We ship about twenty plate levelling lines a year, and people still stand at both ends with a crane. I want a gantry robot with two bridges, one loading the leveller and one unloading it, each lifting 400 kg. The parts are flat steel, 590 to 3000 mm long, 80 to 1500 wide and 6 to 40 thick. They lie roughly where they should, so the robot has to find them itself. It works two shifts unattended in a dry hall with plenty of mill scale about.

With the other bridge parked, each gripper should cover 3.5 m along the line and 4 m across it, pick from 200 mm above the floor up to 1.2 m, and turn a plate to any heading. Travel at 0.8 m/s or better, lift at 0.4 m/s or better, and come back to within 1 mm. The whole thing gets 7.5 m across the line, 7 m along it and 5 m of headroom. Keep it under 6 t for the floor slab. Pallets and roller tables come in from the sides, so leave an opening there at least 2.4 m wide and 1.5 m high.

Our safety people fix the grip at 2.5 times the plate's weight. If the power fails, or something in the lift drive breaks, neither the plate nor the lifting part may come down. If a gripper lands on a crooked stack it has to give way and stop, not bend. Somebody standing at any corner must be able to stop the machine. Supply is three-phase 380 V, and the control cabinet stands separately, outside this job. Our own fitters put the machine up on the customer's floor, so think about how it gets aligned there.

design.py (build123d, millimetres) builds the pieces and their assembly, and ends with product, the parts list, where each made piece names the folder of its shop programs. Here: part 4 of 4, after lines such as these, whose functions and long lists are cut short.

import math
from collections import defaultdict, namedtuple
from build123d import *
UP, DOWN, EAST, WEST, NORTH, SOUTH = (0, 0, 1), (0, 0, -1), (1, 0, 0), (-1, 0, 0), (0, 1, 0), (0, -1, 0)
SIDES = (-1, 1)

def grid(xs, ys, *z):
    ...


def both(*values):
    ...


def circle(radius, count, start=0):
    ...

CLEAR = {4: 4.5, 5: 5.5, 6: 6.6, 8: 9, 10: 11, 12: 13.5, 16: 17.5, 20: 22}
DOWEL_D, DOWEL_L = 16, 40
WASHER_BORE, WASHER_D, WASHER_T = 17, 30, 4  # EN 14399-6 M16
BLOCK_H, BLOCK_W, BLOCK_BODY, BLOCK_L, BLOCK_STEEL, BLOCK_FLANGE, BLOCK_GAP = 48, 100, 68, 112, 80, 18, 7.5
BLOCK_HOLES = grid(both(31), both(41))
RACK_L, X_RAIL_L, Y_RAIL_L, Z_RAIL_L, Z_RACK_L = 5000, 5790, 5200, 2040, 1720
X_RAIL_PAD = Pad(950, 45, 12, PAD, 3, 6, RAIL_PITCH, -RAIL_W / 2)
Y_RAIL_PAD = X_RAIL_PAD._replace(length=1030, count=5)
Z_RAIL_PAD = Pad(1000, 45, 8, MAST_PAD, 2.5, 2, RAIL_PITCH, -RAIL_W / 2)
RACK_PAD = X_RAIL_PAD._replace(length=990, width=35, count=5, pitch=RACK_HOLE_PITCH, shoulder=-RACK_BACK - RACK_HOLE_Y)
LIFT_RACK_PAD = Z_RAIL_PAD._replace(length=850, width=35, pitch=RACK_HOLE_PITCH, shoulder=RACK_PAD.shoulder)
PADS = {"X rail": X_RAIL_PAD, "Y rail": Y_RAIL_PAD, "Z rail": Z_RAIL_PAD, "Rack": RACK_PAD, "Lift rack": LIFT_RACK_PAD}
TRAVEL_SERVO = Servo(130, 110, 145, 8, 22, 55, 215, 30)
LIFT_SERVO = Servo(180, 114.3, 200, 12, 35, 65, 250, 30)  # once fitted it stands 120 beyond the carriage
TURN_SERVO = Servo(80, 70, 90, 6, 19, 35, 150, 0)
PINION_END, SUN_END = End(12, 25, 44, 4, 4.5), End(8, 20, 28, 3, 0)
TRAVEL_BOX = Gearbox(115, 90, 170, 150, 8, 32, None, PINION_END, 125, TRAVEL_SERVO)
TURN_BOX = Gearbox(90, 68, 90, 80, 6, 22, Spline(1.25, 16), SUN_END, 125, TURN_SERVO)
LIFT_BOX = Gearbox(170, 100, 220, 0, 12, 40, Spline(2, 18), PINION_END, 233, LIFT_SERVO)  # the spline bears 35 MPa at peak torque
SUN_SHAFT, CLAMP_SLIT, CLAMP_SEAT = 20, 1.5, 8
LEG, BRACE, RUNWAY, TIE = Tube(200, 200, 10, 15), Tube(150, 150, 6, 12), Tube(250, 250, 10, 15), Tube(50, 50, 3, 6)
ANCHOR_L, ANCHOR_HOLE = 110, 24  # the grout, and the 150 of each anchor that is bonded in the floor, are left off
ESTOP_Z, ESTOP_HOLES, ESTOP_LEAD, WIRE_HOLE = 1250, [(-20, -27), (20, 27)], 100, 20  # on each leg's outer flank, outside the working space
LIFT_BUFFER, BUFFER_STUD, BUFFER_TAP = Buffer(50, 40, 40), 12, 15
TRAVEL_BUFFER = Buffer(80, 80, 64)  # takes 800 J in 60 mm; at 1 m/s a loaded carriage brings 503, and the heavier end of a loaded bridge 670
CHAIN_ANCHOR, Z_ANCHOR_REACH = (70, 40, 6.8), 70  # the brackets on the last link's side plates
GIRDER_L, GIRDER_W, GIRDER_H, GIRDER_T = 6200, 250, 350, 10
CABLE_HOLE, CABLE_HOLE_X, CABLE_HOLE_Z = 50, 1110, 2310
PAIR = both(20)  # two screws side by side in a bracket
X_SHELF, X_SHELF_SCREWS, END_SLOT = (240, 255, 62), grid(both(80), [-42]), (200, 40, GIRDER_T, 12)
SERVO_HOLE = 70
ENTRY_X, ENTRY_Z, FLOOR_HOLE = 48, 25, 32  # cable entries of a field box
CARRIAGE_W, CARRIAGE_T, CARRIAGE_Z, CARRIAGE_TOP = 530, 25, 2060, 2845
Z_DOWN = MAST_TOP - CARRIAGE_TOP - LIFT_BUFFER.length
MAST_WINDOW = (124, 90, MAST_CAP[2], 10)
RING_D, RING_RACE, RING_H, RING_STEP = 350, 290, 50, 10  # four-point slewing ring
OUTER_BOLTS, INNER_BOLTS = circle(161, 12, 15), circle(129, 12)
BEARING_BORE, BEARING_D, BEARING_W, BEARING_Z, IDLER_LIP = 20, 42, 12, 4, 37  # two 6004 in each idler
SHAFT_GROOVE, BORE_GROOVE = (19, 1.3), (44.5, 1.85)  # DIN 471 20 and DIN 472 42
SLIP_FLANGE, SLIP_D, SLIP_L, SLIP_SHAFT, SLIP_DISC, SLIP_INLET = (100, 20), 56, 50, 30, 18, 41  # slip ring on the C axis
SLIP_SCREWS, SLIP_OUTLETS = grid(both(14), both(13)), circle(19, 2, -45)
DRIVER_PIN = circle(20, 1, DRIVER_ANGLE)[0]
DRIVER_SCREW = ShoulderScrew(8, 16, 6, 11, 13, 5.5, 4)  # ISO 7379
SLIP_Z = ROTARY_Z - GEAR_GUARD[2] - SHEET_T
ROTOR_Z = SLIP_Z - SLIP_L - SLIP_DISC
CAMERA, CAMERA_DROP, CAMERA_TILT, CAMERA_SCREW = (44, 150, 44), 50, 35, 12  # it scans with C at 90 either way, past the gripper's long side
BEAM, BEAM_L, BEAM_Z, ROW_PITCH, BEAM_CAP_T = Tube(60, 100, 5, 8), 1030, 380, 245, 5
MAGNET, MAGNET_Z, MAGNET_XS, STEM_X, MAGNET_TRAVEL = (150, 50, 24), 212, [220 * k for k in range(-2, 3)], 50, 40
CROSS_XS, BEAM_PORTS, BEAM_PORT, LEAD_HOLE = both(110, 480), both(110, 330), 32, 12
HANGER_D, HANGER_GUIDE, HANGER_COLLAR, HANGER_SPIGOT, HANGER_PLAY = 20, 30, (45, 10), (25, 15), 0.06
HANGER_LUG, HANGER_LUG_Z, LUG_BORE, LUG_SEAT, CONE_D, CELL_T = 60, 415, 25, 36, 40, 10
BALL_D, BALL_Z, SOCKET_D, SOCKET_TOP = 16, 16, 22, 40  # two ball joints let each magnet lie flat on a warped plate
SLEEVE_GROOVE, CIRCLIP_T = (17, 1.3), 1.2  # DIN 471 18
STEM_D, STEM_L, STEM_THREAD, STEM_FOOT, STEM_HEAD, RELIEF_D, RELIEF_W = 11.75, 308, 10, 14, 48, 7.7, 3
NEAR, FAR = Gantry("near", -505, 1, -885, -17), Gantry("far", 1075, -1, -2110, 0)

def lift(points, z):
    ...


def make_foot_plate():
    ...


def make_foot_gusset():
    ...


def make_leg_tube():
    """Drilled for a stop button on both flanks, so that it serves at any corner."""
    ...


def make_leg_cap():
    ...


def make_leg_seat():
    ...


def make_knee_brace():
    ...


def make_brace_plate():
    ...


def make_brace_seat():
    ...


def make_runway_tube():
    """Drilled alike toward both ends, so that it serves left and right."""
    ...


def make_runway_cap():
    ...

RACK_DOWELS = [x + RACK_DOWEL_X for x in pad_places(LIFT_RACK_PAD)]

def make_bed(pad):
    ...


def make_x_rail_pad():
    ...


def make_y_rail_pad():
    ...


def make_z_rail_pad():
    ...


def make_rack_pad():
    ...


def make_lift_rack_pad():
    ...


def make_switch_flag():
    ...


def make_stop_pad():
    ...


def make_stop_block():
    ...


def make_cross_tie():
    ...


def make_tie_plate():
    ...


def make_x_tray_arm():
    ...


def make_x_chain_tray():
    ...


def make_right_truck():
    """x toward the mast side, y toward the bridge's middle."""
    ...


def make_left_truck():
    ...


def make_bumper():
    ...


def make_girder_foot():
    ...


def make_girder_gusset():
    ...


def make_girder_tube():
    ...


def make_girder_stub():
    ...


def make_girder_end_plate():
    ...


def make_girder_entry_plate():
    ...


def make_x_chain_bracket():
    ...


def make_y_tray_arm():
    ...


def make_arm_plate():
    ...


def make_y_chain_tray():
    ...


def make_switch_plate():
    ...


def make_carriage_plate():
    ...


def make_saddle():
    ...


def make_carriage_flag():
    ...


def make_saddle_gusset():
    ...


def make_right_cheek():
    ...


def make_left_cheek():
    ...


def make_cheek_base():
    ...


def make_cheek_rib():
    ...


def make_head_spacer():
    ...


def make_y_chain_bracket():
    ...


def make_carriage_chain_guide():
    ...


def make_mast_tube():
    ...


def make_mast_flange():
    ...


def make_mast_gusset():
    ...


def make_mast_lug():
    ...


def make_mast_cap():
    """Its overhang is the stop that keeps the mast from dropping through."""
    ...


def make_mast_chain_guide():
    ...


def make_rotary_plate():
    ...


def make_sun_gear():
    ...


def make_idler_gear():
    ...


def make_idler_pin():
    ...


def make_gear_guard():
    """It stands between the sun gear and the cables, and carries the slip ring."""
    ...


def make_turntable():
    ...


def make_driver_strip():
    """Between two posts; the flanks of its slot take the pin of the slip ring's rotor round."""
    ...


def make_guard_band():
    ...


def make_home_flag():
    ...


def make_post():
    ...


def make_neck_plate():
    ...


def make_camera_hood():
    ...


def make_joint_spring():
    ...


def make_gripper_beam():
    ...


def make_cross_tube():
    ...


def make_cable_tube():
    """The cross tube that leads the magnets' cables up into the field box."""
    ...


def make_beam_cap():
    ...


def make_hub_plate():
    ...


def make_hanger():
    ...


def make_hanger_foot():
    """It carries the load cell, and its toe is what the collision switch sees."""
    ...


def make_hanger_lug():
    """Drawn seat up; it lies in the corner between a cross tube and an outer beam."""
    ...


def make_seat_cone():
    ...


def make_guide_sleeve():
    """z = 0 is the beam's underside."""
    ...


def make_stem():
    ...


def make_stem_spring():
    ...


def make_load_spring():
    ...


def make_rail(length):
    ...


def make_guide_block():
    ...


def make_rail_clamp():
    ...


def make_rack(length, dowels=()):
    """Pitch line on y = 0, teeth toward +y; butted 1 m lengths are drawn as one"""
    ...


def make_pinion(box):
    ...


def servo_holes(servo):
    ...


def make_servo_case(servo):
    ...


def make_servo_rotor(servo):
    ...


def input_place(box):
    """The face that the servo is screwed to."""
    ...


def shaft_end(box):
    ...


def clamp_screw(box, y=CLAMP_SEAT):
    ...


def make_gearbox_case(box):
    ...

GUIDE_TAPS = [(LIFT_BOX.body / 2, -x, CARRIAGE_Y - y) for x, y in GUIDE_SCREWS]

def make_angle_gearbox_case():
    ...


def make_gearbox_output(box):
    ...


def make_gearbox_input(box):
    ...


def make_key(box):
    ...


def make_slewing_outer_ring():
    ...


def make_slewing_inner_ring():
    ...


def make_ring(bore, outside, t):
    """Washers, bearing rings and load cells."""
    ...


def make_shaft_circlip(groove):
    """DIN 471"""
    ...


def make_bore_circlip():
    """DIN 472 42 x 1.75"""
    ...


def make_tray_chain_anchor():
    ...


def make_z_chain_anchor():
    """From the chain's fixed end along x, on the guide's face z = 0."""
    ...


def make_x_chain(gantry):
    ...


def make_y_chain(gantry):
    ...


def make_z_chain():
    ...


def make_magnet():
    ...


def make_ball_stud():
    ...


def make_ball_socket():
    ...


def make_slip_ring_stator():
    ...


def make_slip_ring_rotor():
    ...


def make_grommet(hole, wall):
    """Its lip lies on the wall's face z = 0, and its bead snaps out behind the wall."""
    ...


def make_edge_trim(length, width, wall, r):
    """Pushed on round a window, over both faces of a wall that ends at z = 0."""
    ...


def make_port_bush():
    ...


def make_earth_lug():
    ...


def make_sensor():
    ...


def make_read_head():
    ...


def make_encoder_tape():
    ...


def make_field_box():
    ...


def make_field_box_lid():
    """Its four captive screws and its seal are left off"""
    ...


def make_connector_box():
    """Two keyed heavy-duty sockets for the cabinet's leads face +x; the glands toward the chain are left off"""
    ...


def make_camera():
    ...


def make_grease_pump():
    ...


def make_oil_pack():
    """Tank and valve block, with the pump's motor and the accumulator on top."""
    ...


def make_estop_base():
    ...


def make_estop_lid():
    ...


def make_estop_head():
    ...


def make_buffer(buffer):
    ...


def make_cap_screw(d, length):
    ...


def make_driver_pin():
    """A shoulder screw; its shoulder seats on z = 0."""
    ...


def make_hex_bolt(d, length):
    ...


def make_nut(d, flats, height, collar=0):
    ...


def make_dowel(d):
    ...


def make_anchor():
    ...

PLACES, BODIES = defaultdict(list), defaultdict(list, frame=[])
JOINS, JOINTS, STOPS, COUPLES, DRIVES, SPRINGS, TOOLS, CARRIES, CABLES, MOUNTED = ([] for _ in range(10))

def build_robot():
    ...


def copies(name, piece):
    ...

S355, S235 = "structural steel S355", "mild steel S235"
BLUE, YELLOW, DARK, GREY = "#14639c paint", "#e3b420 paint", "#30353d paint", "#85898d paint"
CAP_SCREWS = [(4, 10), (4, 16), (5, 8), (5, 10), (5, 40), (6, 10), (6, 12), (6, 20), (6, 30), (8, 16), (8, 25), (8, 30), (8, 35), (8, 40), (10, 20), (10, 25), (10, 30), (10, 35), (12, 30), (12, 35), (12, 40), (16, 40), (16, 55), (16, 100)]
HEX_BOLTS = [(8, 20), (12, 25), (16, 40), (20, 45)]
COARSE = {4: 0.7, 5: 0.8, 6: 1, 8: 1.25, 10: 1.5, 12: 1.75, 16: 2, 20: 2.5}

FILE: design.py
def made(material, finish, *names):
    return {name: {"folder": name.lower().replace(" ", "_"), "material": material, "finish": finish} for name in names}


def bought(what, material, finish, grams, threads=None, **more):
    return {"bought": what, "material": material, "finish": finish, "grams": grams, **({"threads": threads} if threads else {}), **more}


def tapped(d, points, way, depth, place=Location(), male=False):
    end = lambda v: [round(c, 3) for c in (place * Pos(v)).position]
    return [{"male": male, "d": d, "pitch": COARSE[d], "from": end(Vector(*p)), "to": end(Vector(*p) + Vector(way) * depth)} for p in points]


def drive_pieces(size, box, servo, servo_grams, gearbox, gearbox_grams, finish, threads=()):
    threads = [*threads, *tapped(box.servo.screw, servo_holes(box.servo), DOWN, 2 * box.servo.screw, input_place(box))]
    servo = f"AC servo motor {servo}, 3000 rpm, 400 V, with 24 V holding brake and multi-turn absolute encoder"
    return {f"{size} servo case": bought(servo, "aluminium", DARK, 0.7 * servo_grams), f"{size} servo rotor": bought(servo, "steel", "steel", 0.3 * servo_grams),
            f"{size} gearbox case": bought(gearbox, "steel", finish, gearbox_grams[0], threads),
            f"{size} gearbox input": bought(gearbox, "steel", "steel", gearbox_grams[1], tapped(6, [clamp_screw(box, -CLAMP_SLIT / 2)], SOUTH, 15)),
            f"{size} gearbox output": bought(gearbox, "steel", "steel", gearbox_grams[2], tapped(box.end.d, [(0, 0, shaft_end(box))], UP, box.end.length))}


GUIDEWAY, RACK_SET = "profile rail and carriage 35, flanged, 49.5 kN", "rack and pinion set, module 3, hardened and ground"
SLEWING, ESTOP = "four-point slewing ring bearing 350 x 60, sealed, 90 inner teeth module 2.5", "boxed emergency stop button, IP65, two NC contacts 24 V"
FIELD = "field box 160 x 80 IP65 with terminals and 24 V remote I/O"
SLIP_RING, BALL_JOINT = "slip ring, 24 ways with earth and field bus, 250 V 10 A, IP54", "axial ball joint M10, ball 16, swivel 12 degrees, 8 kN pull"
PIECES = {
    **made(S355, BLUE, "Foot plate", "Foot gusset", "Leg tube", "Leg cap", "Leg seat", "Knee brace", "Brace plate", "Brace seat", "Runway tube", "X rail pad", "Switch flag", "Stop pad", "Stop block", "X tray arm", "Cross tie", "Tie plate"),
    **made(S355, GREY, "Runway cap", "Rack pad", "Switch plate"),
    **made(S235, BLUE, "X chain tray"),
    **made(S355, YELLOW, "Right truck", "Left truck", "Bumper", "Girder foot", "Girder gusset", "Girder tube", "Girder stub", "Girder end plate", "Girder entry plate", "Y rail pad"),
    **made(S355, YELLOW, "X chain bracket", "Y tray arm", "Arm plate", "Y chain bracket", "Carriage chain guide"),
    **made(S235, YELLOW, "Y chain tray", "Guard band", "Gear guard", "Camera hood"),
    **made(S235, DARK, "Carriage flag"),
    **made("phosphor bronze", "bronze", "Seat cone"),
    **made(S355, DARK, "Carriage plate", "Saddle", "Saddle gusset", "Head spacer"),
    **made(S355, YELLOW, "Right cheek", "Left cheek", "Cheek base", "Cheek rib", "Mast tube", "Mast flange", "Mast gusset", "Mast lug", "Mast cap", "Mast chain guide", "Z rail pad", "Lift rack pad"),
    **made(S355, YELLOW, "Rotary plate", "Turntable", "Home flag", "Post", "Driver strip", "Neck plate", "Gripper beam", "Cross tube", "Cable tube", "Beam cap", "Hub plate", "Hanger", "Hanger lug", "Hanger foot"),
    **made("alloy steel 42CrMo4", "blackened steel", "Sun gear", "Idler gear", "Idler pin"),
    **made("cast iron", "blackened steel", "Guide sleeve"),
    **made("steel C45", "blackened steel", "Stem"),
    **made("spring steel", "blackened steel", "Joint spring", "Stem spring", "Load spring"),
    **{f"{name} bed": bought("steel-filled epoxy bedding resin, 150 MPa", "resin", "dark grey plastic", round(0.0016 * pad.count * pad.length * pad.width * pad.bed)) for name, pad in PADS.items()},
    **{name: bought(GUIDEWAY, "bearing steel", "ground steel", 6.3 * length) for name, length in (("X rail", X_RAIL_L), ("Y rail", Y_RAIL_L), ("Z rail", Z_RAIL_L))},
    "Guide block": bought(GUIDEWAY, "bearing steel", "ground steel", 1560, tapped(10, lift(BLOCK_HOLES, BLOCK_H), DOWN, BLOCK_FLANGE)),
    "Oil pack": bought("micro hydraulic power pack 24 V 150 W, 90 bar, with tank, accumulator, pressure switch and two dump valves that open when dead", "aluminium", GREY, 3500),
    "Rail clamp": bought("spring-closed safety brake for rail 35, 10 kN, opened by oil at 90 bar", "steel", "blackened steel", 3400, tapped(10, lift(BLOCK_HOLES, BLOCK_H), DOWN, BLOCK_FLANGE + 2)),
    "Travel rack": bought(RACK_SET, "steel", "blackened steel", 5.7 * RACK_L),
    "Lift rack": bought(RACK_SET, "steel", "blackened steel", 5.7 * Z_RACK_L),
    "Pinion": bought(RACK_SET, "steel", "blackened steel", 700),
    "Lift pinion": bought(RACK_SET, "steel", "blackened steel", 590),
    **drive_pieces("Travel", TRAVEL_BOX, "2 kW 6.4 N m", 9500, "planetary gearbox 115, 10:1, with clamping hub", (5700, 850, 1950), DARK),
    **drive_pieces("Lift", LIFT_BOX, "5.5 kW 17.5 N m", 24000, "right-angle planetary gearbox 170, 20:1, with clamping hub and splined shaft DIN 5480 W40 x 2 x 18", (22400, 1400, 3200), "#d5d8de paint", tapped(8, GUIDE_TAPS, WEST, 16)),
    **drive_pieces("Turn", TURN_BOX, "0.75 kW 2.4 N m", 3300, "planetary gearbox 90, 50:1, with clamping hub and splined shaft DIN 5480 W22 x 1.25 x 16", (2700, 550, 950), "aluminium", tapped(6, circle(TURN_BOX.circle / 2, 4, 45), UP, 12)),
    "Key 10": bought("parallel key DIN 6885 A 10 x 8 x 36", "steel", "steel", 21),
    **{f"End washer M{end.d}": bought(f"extra large washer M{end.d}, {end.washer} x {end.t}, ISO 7094", "steel", "zinc steel", grams) for end, grams in ((PINION_END, 43), (SUN_END, 13))},
    "Slip ring stator": bought(SLIP_RING, "aluminium", "aluminium", 520, tapped(4, SLIP_SCREWS, DOWN, 10)),
    "Slip ring rotor": bought(SLIP_RING, "aluminium", "aluminium", 170, tapped(DRIVER_SCREW.thread, [(*DRIVER_PIN, ROTOR_Z - SLIP_Z)], UP, SLIP_DISC - 2)),
    "Driver pin": bought("shoulder screw 8 x 16, M6, ISO 7379, 12.9", "alloy steel 12.9", "blackened steel", 13.5, tapped(DRIVER_SCREW.thread, [(0, 0)], DOWN, DRIVER_SCREW.reach, male=True)),
    "Slewing outer ring": bought(SLEWING, "bearing steel", "blackened steel", 11200, tapped(10, OUTER_BOLTS, DOWN, 20)),
    "Slewing inner ring": bought(SLEWING, "bearing steel", "blackened steel", 10400, tapped(10, lift(INNER_BOLTS, -RING_H - RING_STEP), UP, 20)),
    "Bearing outer ring": {"bought": "BEARING 6004"},
    "Bearing inner ring": {"bought": "BEARING 6004"},
    "Bore circlip": bought("bore circlip DIN 472 42 x 1.75", "spring steel", "blackened steel", 6, flexible=True),
    "Shaft circlip": bought("shaft circlip DIN 471 20 x 1.2, groove 19 x 1.3", "spring steel", "blackened steel", 1.308),
    "Sleeve circlip": bought("shaft circlip DIN 471 18 x 1.2, groove 17 x 1.3", "spring steel", "blackened steel", 1.2),
    "Load cell": bought("ring load cell 20 x 40 x 10, 10 kN, 10 V, IP67", "stainless steel", "stainless steel", 70),
    "Ball stud": bought(BALL_JOINT, "steel", "blackened steel", 37, tapped(STEM_THREAD, [(0, 0)], DOWN, STEM_FOOT, male=True)),
    "Ball socket": bought(BALL_JOINT, "steel", "blackened steel", 55, tapped(STEM_THREAD, [(0, 0, SOCKET_TOP)], DOWN, STEM_FOOT + 1)),
    # Narrow parts are picked with the middle row, whose five magnets hold 2.5 times 400 kg.
    "Magnet": bought("electro-permanent magnet module 150 x 50, 2 kN, 200 V 3 A pulse, case earthed by its three-core lead", "steel", "blackened steel", 1300, tapped(10, grid(both(STEM_X), [0], MAGNET[2]), DOWN, STEM_FOOT + 3)),
    **{name: bought("cable chain 50 x 180, radius 160, 3.4 m", "PA6", "black plastic", 10000) for name in ("Near X chain", "Far X chain")},
    **{name: bought("cable chain 50 x 140, radius 180, 3.2 m", "PA6", "black plastic", 8500) for name in ("Near Y chain", "Far Y chain")},
    **{f"{axis} chain anchor": bought("end bracket of cable chain 50", "steel", "blackened steel", 140, tapped(5, grid(PAIR, [0]), UP, CHAIN_ANCHOR[2])) for axis in "XY"},
    **{name: bought("cable chain 50 x 140, radius 200, 2 m, with end brackets", "PA6", "black plastic", grams) for name, grams in (("Z chain", 5300), ("Z chain anchor", 70))},
    **{f"{name} grommet": bought(f"snap-in rubber grommet, hole {hole}, wall {wall}", "rubber EPDM", "black rubber", grams)
       for name, hole, wall, grams in (("Beam", LEAD_HOLE, BEAM.wall, 0.8), ("Web", LEAD_HOLE, GIRDER_T, 1), ("Leg", WIRE_HOLE, LEG.wall, 1.8), ("Large", CABLE_HOLE, GIRDER_T, 4.5),
                                       ("Plate", WIRE_HOLE, CARRIAGE_T, 3.3), ("Servo", SERVO_HOLE, GIRDER_T, 6), ("Box", FLOOR_HOLE, BEAM.wall + 3, 2.5))},
    **{f"{name} trim": bought("push-on rubber edge trim, cut to length", "rubber EPDM", "black rubber", grams) for name, grams in (("Entry", 13), ("Cap", 19))},
    "Port bush": bought("ribbed push-in cable bush, hole 20, 20 long", "PA6", "black plastic", 2.5),
    "Earth lug": bought("crimp lug for two 4 mm2 earth wires, M6 eye", "copper", "copper", 3),
    "Approach sensor": bought("optical distance sensor 40 x 26 x 12, looking from its long side, 2 m range, 24 V PNP", "PBT", "black plastic", 30),
    "Collision switch": bought("inductive proximity sensor 40 x 26 x 12, 4 mm range, 24 V PNP", "PBT", "black plastic", 30),
    "Inductive switch": bought("inductive proximity sensor 40 x 26 x 12, 4 mm range, 24 V PNP", "PBT", "black plastic", 30),
    "Read head": bought("read head of magnetic length encoder, 80 x 30 x 22, gap up to 4 mm, 24 V pulses of 1 mm", "aluminium", DARK, 120),
    "Encoder tape": bought("magnetic tape of length encoder, 10 mm poles, self-adhesive, with stainless cover band, cut to length", "stainless steel", "stainless steel", 130),
    "Field box": bought(FIELD, "aluminium", GREY, 550),
    "Field box lid": bought(FIELD, "aluminium", GREY, 150),
    "Connector box": bought("connector box with two keyed heavy-duty sockets, 400 V 40 A", "aluminium", GREY, 4500),
    "Camera": bought("3D camera 24 V 12 W, GigE", "aluminium", DARK, 550, [t for s in SIDES for t in tapped(5, grid(both(CAMERA_SCREW), [s * CAMERA[1] / 2], 0), (0, -s, 0), 10)]),
    "Grease pump": bought("automatic lubricator 24 V 8 W, 400 cm3, eight outlets", "PA6", "black plastic", 1500),
    "Emergency stop base": bought(ESTOP, "abs", "grey plastic", 71),
    "Emergency stop lid": bought(ESTOP, "abs", "yellow plastic", 54),
    "Emergency stop head": bought(ESTOP, "pa6", "red plastic", 14),
    "Buffer": bought("polyurethane buffer 50 x 40 on a steel plate with M10 stud", "polyurethane", "black rubber", 130, tapped(10, [(0, 0)], DOWN, BUFFER_STUD, male=True)),
    "Travel buffer": bought("cellular polyurethane buffer 80 x 80, 800 J, on a steel plate with M10 stud", "polyurethane", "black rubber", 400, tapped(10, [(0, 0)], DOWN, BUFFER_STUD, male=True)),
    "Lock nut": {"bought": "ISO7040 M10"},
    "Anchor": {"bought": f"ROD M20x{ANCHOR_L}"},
    "Anchor washer": {"bought": "ISO7089 M20"},
    "Washer M16": bought(f"hardened washer M16, {WASHER_D} x {WASHER_T}, EN 14399-6", "steel", "zinc steel", 15),
    "Anchor nut": {"bought": "ISO4032 M20"},
    **{f"Dowel {d}": {"bought": f"ISO2338 {d}x{DOWEL_L}"} for d in (8, 10, 12, DOWEL_D)},
    **{f"Screw M{d}x{length}": {"bought": f"ISO4762 M{d}x{length}"} for d, length in CAP_SCREWS},
    **{f"Bolt M{d}x{length}": {"bought": f"ISO4017 M{d}x{length}"} for d, length in HEX_BOLTS},
}
PIECES["Girder stop pad"] = {**PIECES["Stop pad"], "finish": YELLOW}
PIECES["Girder stop block"] = {**PIECES["Stop block"], "finish": DARK}
PIECES["Stem"]["threads"] = [*tapped(STEM_THREAD, [(0, 0, -STEM_FOOT)], UP, STEM_FOOT - RELIEF_W, male=True), *tapped(STEM_THREAD, [(0, 0, STEM_L)], DOWN, STEM_HEAD - RELIEF_W, male=True)]

if __name__ == "__main__":
    order = build_robot()
    assembly = Compound(children=[
        *copies("Foot plate", make_foot_plate()),  # Foot plate
        *copies("Foot gusset", make_foot_gusset()),  # Foot gusset
        *copies("Leg tube", make_leg_tube()),  # Leg tube
        *copies("Leg cap", make_leg_cap()),  # Leg cap
        *copies("Leg seat", make_leg_seat()),  # Leg seat
        *copies("Knee brace", make_knee_brace()),  # Knee brace
        *copies("Brace plate", make_brace_plate()),  # Brace plate
        *copies("Brace seat", make_brace_seat()),  # Brace seat
        *copies("Runway tube", make_runway_tube()),  # Runway tube
        *copies("X rail pad", make_x_rail_pad()),  # X rail pad
        *copies("Switch flag", make_switch_flag()),  # Switch flag
        *copies("Stop pad", make_stop_pad()),  # Stop pad
        *copies("Stop block", make_stop_block()),  # Stop block
        *copies("X tray arm", make_x_tray_arm()),  # X tray arm
        *copies("Cross tie", make_cross_tie()),  # Cross tie
        *copies("Tie plate", make_tie_plate()),  # Tie plate
        *copies("Runway cap", make_runway_cap()),  # Runway cap
        *copies("Rack pad", make_rack_pad()),  # Rack pad
        *copies("Switch plate", make_switch_plate()),  # Switch plate
        *copies("X chain tray", make_x_chain_tray()),  # X chain tray
        *copies("Right truck", make_right_truck()),  # Right truck
        *copies("Left truck", make_left_truck()),  # Left truck
        *copies("Bumper", make_bumper()),  # Bumper
        *copies("Girder foot", make_girder_foot()),  # Girder foot
        *copies("Girder gusset", make_girder_gusset()),  # Girder gusset
        *copies("Girder tube", make_girder_tube()),  # Girder tube
        *copies("Girder stub", make_girder_stub()),  # Girder stub
        *copies("Girder end plate", make_girder_end_plate()),  # Girder end plate
        *copies("Girder entry plate", make_girder_entry_plate()),  # Girder entry plate
        *copies("Y rail pad", make_y_rail_pad()),  # Y rail pad
        *copies("Z rail pad", make_z_rail_pad()),  # Z rail pad
        *copies("Lift rack pad", make_lift_rack_pad()),  # Lift rack pad
        *copies("X rail bed", make_bed(X_RAIL_PAD)),  # X rail bed
        *copies("Y rail bed", make_bed(Y_RAIL_PAD)),  # Y rail bed
        *copies("Z rail bed", make_bed(Z_RAIL_PAD)),  # Z rail bed
        *copies("Rack bed", make_bed(RACK_PAD)),  # Rack bed
        *copies("Lift rack bed", make_bed(LIFT_RACK_PAD)),  # Lift rack bed
        *copies("X chain bracket", make_x_chain_bracket()),  # X chain bracket
        *copies("Y tray arm", make_y_tray_arm()),  # Y tray arm
        *copies("Arm plate", make_arm_plate()),  # Arm plate
        *copies("Y chain bracket", make_y_chain_bracket()),  # Y chain bracket
        *copies("Carriage chain guide", make_carriage_chain_guide()),  # Carriage chain guide
        *copies("Y chain tray", make_y_chain_tray()),  # Y chain tray
        *copies("Guard band", make_guard_band()),  # Guard band

        *copies("Gear guard", make_gear_guard()),  # Gear guard
        *copies("Driver strip", make_driver_strip()),  # Driver strip
        *copies("Camera hood", make_camera_hood()),  # Camera hood
        *copies("Carriage flag", make_carriage_flag()),  # Carriage flag
        *copies("Seat cone", make_seat_cone()),  # Seat cone
        *copies("Carriage plate", make_carriage_plate()),  # Carriage plate
        *copies("Saddle", make_saddle()),  # Saddle
        *copies("Saddle gusset", make_saddle_gusset()),  # Saddle gusset
        *copies("Head spacer", make_head_spacer()),  # Head spacer
        *copies("Right cheek", make_right_cheek()),  # Right cheek
        *copies("Left cheek", make_left_cheek()),  # Left cheek
        *copies("Cheek base", make_cheek_base()),  # Cheek base
        *copies("Cheek rib", make_cheek_rib()),  # Cheek rib
        *copies("Mast tube", make_mast_tube()),  # Mast tube
        *copies("Mast flange", make_mast_flange()),  # Mast flange
        *copies("Mast gusset", make_mast_gusset()),  # Mast gusset
        *copies("Mast lug", make_mast_lug()),  # Mast lug
        *copies("Mast cap", make_mast_cap()),  # Mast cap
        *copies("Mast chain guide", make_mast_chain_guide()),  # Mast chain guide
        *copies("Rotary plate", make_rotary_plate()),  # Rotary plate
        *copies("Turntable", make_turntable()),  # Turntable
        *copies("Home flag", make_home_flag()),  # Home flag
        *copies("Post", make_post()),  # Post
        *copies("Neck plate", make_neck_plate()),  # Neck plate
        *copies("Gripper beam", make_gripper_beam()),  # Gripper beam
        *copies("Cross tube", make_cross_tube()),  # Cross tube
        *copies("Cable tube", make_cable_tube()),  # Cable tube
        *copies("Beam cap", make_beam_cap()),  # Beam cap
        *copies("Hub plate", make_hub_plate()),  # Hub plate
        *copies("Hanger", make_hanger()),  # Hanger
        *copies("Hanger lug", make_hanger_lug()),  # Hanger lug
        *copies("Hanger foot", make_hanger_foot()),  # Hanger foot
        *copies("Sun gear", make_sun_gear()),  # Sun gear
        *copies("Idler gear", make_idler_gear()),  # Idler gear
        *copies("Idler pin", make_idler_pin()),  # Idler pin
        *copies("Guide sleeve", make_guide_sleeve()),  # Guide sleeve
        *copies("Stem", make_stem()),  # Stem
        *copies("Joint spring", make_joint_spring()),  # Joint spring
        *copies("Stem spring", make_stem_spring()),  # Stem spring
        *copies("Load spring", make_load_spring()),  # Load spring
        *copies("X rail", make_rail(X_RAIL_L)),  # X rail
        *copies("Y rail", make_rail(Y_RAIL_L)),  # Y rail
        *copies("Z rail", make_rail(Z_RAIL_L)),  # Z rail
        *copies("Guide block", make_guide_block()),  # Guide block
        *copies("Rail clamp", make_rail_clamp()),  # Rail clamp
        *copies("Oil pack", make_oil_pack()),  # Oil pack
        *copies("Travel rack", make_rack(RACK_L)),  # Travel rack
        *copies("Lift rack", make_rack(Z_RACK_L, RACK_DOWELS)),  # Lift rack
        *copies("Pinion", make_pinion(TRAVEL_BOX)),  # Pinion
        *copies("Lift pinion", make_pinion(LIFT_BOX)),  # Lift pinion
        *copies("Travel servo case", make_servo_case(TRAVEL_SERVO)),  # Travel servo case
        *copies("Travel servo rotor", make_servo_rotor(TRAVEL_SERVO)),  # Travel servo rotor
        *copies("Travel gearbox case", make_gearbox_case(TRAVEL_BOX)),  # Travel gearbox case
        *copies("Travel gearbox input", make_gearbox_input(TRAVEL_BOX)),  # Travel gearbox input
        *copies("Travel gearbox output", make_gearbox_output(TRAVEL_BOX)),  # Travel gearbox output
        *copies("Lift servo case", make_servo_case(LIFT_SERVO)),  # Lift servo case
        *copies("Lift servo rotor", make_servo_rotor(LIFT_SERVO)),  # Lift servo rotor
        *copies("Lift gearbox case", make_angle_gearbox_case()),  # Lift gearbox case
        *copies("Lift gearbox input", make_gearbox_input(LIFT_BOX)),  # Lift gearbox input
        *copies("Lift gearbox output", make_gearbox_output(LIFT_BOX)),  # Lift gearbox output
        *copies("Turn servo case", make_servo_case(TURN_SERVO)),  # Turn servo case
        *copies("Turn servo rotor", make_servo_rotor(TURN_SERVO)),  # Turn servo rotor
        *copies("Turn gearbox case", make_gearbox_case(TURN_BOX)),  # Turn gearbox case
        *copies("Turn gearbox input", make_gearbox_input(TURN_BOX)),  # Turn gearbox input
        *copies("Turn gearbox output", make_gearbox_output(TURN_BOX)),  # Turn gearbox output
        *copies("Key 10", make_key(TRAVEL_BOX)),  # Key 10
        *copies("End washer M12", make_ring(CLEAR[12], PINION_END.washer, PINION_END.t)),  # End washer M12
        *copies("End washer M8", make_ring(CLEAR[8], SUN_END.washer, SUN_END.t)),  # End washer M8
        *copies("Slip ring stator", make_slip_ring_stator()),  # Slip ring stator
        *copies("Slip ring rotor", make_slip_ring_rotor()),  # Slip ring rotor
        *copies("Driver pin", make_driver_pin()),  # Driver pin
        *copies("Slewing outer ring", make_slewing_outer_ring()),  # Slewing outer ring
        *copies("Slewing inner ring", make_slewing_inner_ring()),  # Slewing inner ring
        *copies("Bearing outer ring", make_ring(27.2, BEARING_D, BEARING_W)),  # Bearing outer ring
        *copies("Bearing inner ring", make_ring(BEARING_BORE, 27, BEARING_W)),  # Bearing inner ring
        *copies("Bore circlip", make_bore_circlip()),  # Bore circlip
        *copies("Shaft circlip", make_shaft_circlip(SHAFT_GROOVE)),  # Shaft circlip
        *copies("Sleeve circlip", make_shaft_circlip(SLEEVE_GROOVE)),  # Sleeve circlip
        *copies("Load cell", make_ring(HANGER_D + 0.2, CONE_D, CELL_T)),  # Load cell
        *copies("Magnet", make_magnet()),  # Magnet
        *copies("Ball stud", make_ball_stud()),  # Ball stud
        *copies("Ball socket", make_ball_socket()),  # Ball socket
        *copies("Near X chain", make_x_chain(NEAR)),  # Near X chain
        *copies("Far X chain", make_x_chain(FAR)),  # Far X chain
        *copies("Near Y chain", make_y_chain(NEAR)),  # Near Y chain
        *copies("Far Y chain", make_y_chain(FAR)),  # Far Y chain
        *copies("Z chain", make_z_chain()),  # Z chain
        *copies("Inductive switch", make_sensor()),  # Inductive switch
        *copies("Read head", make_read_head()),  # Read head
        *copies("Encoder tape", make_encoder_tape()),  # Encoder tape
        *copies("Field box", make_field_box()),  # Field box
        *copies("Field box lid", make_field_box_lid()),  # Field box lid
        *copies("Connector box", make_connector_box()),  # Connector box
        *copies("Camera", make_camera()),  # Camera
        *copies("Grease pump", make_grease_pump()),  # Grease pump
        *copies("Emergency stop base", make_estop_base()),  # Emergency stop base
        *copies("Emergency stop lid", make_estop_lid()),  # Emergency stop lid
        *copies("Emergency stop head", make_estop_head()),  # Emergency stop head
        *copies("Buffer", make_buffer(LIFT_BUFFER)),  # Buffer
        *copies("Travel buffer", make_buffer(TRAVEL_BUFFER)),  # Travel buffer
        *copies("Lock nut", make_nut(10, 16, 8.4, 3)),  # Lock nut
        *copies("Anchor", make_anchor()),  # Anchor
        *copies("Anchor washer", make_ring(21, 37, 3)),  # Anchor washer
        *copies("Anchor nut", make_nut(20, 30, 18)),  # Anchor nut
        *copies("Dowel 8", make_dowel(8)),  # Dowel 8
        *copies("Dowel 10", make_dowel(10)),  # Dowel 10
        *copies("Dowel 12", make_dowel(12)),  # Dowel 12
        *copies("Dowel 16", make_dowel(16)),  # Dowel 16
        *copies("X chain anchor", make_tray_chain_anchor()),  # X chain anchor
        *copies("Y chain anchor", make_tray_chain_anchor()),  # Y chain anchor
        *copies("Z chain anchor", make_z_chain_anchor()),  # Z chain anchor
        *copies("Beam grommet", make_grommet(LEAD_HOLE, BEAM.wall)),  # Beam grommet
        *copies("Web grommet", make_grommet(LEAD_HOLE, GIRDER_T)),  # Web grommet
        *copies("Leg grommet", make_grommet(WIRE_HOLE, LEG.wall)),  # Leg grommet
        *copies("Large grommet", make_grommet(CABLE_HOLE, GIRDER_T)),  # Large grommet
        *copies("Girder stop pad", make_stop_pad()),  # Girder stop pad
        *copies("Girder stop block", make_stop_block()),  # Girder stop block
        *copies("Approach sensor", make_sensor()),  # Approach sensor
        *copies("Collision switch", make_sensor()),  # Collision switch
        *copies("Plate grommet", make_grommet(WIRE_HOLE, CARRIAGE_T)),  # Plate grommet
        *copies("Box grommet", make_grommet(FLOOR_HOLE, BEAM.wall + 3)),  # Box grommet
        *copies("Entry trim", make_edge_trim(*END_SLOT)),  # Entry trim
        *copies("Servo grommet", make_grommet(SERVO_HOLE, GIRDER_T)),  # Servo grommet
        *copies("Cap trim", make_edge_trim(*MAST_WINDOW)),  # Cap trim
        *copies("Port bush", make_port_bush()),  # Port bush
        *copies("Earth lug", make_earth_lug()),  # Earth lug
        *copies("Washer M16", make_ring(WASHER_BORE, WASHER_D, WASHER_T)),  # Washer M16
        *copies("Screw M4x10", make_cap_screw(4, 10)),  # Screw M4x10
        *copies("Screw M4x16", make_cap_screw(4, 16)),  # Screw M4x16
        *copies("Screw M5x8", make_cap_screw(5, 8)),  # Screw M5x8
        *copies("Screw M5x10", make_cap_screw(5, 10)),  # Screw M5x10
        *copies("Screw M5x40", make_cap_screw(5, 40)),  # Screw M5x40
        *copies("Screw M6x10", make_cap_screw(6, 10)),  # Screw M6x10
        *copies("Screw M6x12", make_cap_screw(6, 12)),  # Screw M6x12
        *copies("Screw M6x20", make_cap_screw(6, 20)),  # Screw M6x20
        *copies("Screw M6x30", make_cap_screw(6, 30)),  # Screw M6x30
        *copies("Screw M8x16", make_cap_screw(8, 16)),  # Screw M8x16
        *copies("Screw M8x25", make_cap_screw(8, 25)),  # Screw M8x25
        *copies("Screw M8x30", make_cap_screw(8, 30)),  # Screw M8x30
        *copies("Screw M8x35", make_cap_screw(8, 35)),  # Screw M8x35
        *copies("Screw M8x40", make_cap_screw(8, 40)),  # Screw M8x40
        *copies("Screw M10x20", make_cap_screw(10, 20)),  # Screw M10x20
        *copies("Screw M10x25", make_cap_screw(10, 25)),  # Screw M10x25
        *copies("Screw M10x30", make_cap_screw(10, 30)),  # Screw M10x30
        *copies("Screw M10x35", make_cap_screw(10, 35)),  # Screw M10x35
        *copies("Screw M12x30", make_cap_screw(12, 30)),  # Screw M12x30
        *copies("Screw M12x35", make_cap_screw(12, 35)),  # Screw M12x35
        *copies("Screw M12x40", make_cap_screw(12, 40)),  # Screw M12x40
        *copies("Screw M16x40", make_cap_screw(16, 40)),  # Screw M16x40
        *copies("Screw M16x55", make_cap_screw(16, 55)),  # Screw M16x55
        *copies("Screw M16x100", make_cap_screw(16, 100)),  # Screw M16x100
        *copies("Bolt M8x20", make_hex_bolt(8, 20)),  # Bolt M8x20
        *copies("Bolt M12x25", make_hex_bolt(12, 25)),  # Bolt M12x25
        *copies("Bolt M16x40", make_hex_bolt(16, 40)),  # Bolt M16x40
        *copies("Bolt M20x45", make_hex_bolt(20, 45)),  # Bolt M20x45
    ])

    product = {
        "name": "Twin-bridge gantry plate handling robot",
        "yearly": 20,
        "pieces": PIECES,
        "bodies": dict(BODIES),
        # All screws, bolts, ball studs and stems on the bridges and what they carry are set with medium thread locker.
        "joins": JOINS,  # welds are MAG fillets, and bevelled butt welds at the girders' stubs
        # Dowel holes are reamed through both pieces, once these are aligned and bolted; those of the mast through its bought rack.
        "tolerances": {"together": [["Leg cap", "Leg seat"], ["Right truck", "Girder foot"], ["Carriage plate", "Cheek base"],
                                    ["Mast flange", "Rotary plate"], ["Neck plate", "Hub plate"]]},
        "joints": JOINTS,
        "stops": STOPS,
        "couples": COUPLES,
        "drives": DRIVES,
        "tools": TOOLS,
        "springs": SPRINGS,
        # The cabinet (3 x 380 V, main switch, 63 A fuses, a breaker for each drive and supply) is left out; each gantry's rails begin at its connector box.
        # - Earth, 4 mm2: to a screw of its own on runway, bridge, carriage, mast and gripper, since no guide or bearing counts as a path.
        # - 400 V drive outputs: X1, X2 and Y servos 5 A (15 A peak) on 12 mm cables, 4 x 1.5 mm2; Z servo 13 A (30 A peak) on 14 mm, 4 x 2.5 mm2;
        #   C servo 2 A (6 A peak) on 10 mm, 4 x 0.75 mm2. Each has its own drive, and a 6 mm encoder cable in the signal lanes.
        # - 24 V brake supply, 5 A: a pair in each motor cable, switched by that drive's brake output.
        # - 200 V magnet pulses, 3 A a magnet, from the magnet controller: a 14 mm cable, 18 x 0.75 mm2 with earth, through the slip ring to the gripper's box,
        #   and a 5 mm lead, 3 x 0.5 mm2, to each of the 15 zones, pulsed in turn. Its third core earths the magnet's case.
        # - 24 V oil pack supply, 10 A: an 8 mm cable, 2 x 2.5 mm2, to the pump's motor (6.5 A), which its pressure switch runs.
        # - 24 V field supply, 6 A, with the field bus in a 6 mm cable from box to box. Bridge box: two X limit, one approach and two Y limit switches.
        #   Carriage box: two Z limit switches, the mast's encoder, the C switch, the grease pump, and on a 5 mm cable the oil pack's pressure signal and the safe outputs for its
        #   two dump valves, 1 A each. Gripper box, through the slip ring: four collision switches, four load cells.
        #   A limit switch brakes its axis to creep speed; if that fails, the travel buffers take full speed.
        # - Camera: 24 V 0.5 A and GigE in a 6 mm cable of its own.
        # - Stop circuit, 24 V, two channels: the four buttons on the legs, each on a 6 mm cable, the cell's gate switches and light curtains (wired to the cabinet)
        #   and the monitors of the keep-out zones and of each lift's two encoders open the safety relay. It cuts the torque of all ten drives, drops every brake and dumps the rail clamps' oil.
        #   The magnets keep their hold.
        "cables": CABLES,  # the oil and grease hoses are listed with them; holes shut inside weldments have rounded edges, drawn square
        "order": order,
        "show": [
            {"move": {"near Z": -Z_DOWN, "far Z": -Z_DOWN}, "seconds": 0.5},
            {"move": {"near Z": 560, "far Z": 560}, "seconds": 1.5},
            {"move": {"near X": 1200, "near Y": 1900, "near C": 90 - NEAR.turn, "far X": 2000, "far Y": 2400, "far C": 90}, "seconds": 2.6},
            {"move": {"near Z": 300, "far Z": 50}, "seconds": 1.2},
        ],
        "carries": CARRIES,
        "stands": False,
        "mounted": MOUNTED,
        "spec": {"grams": 4900000, "volts": 380},
    }
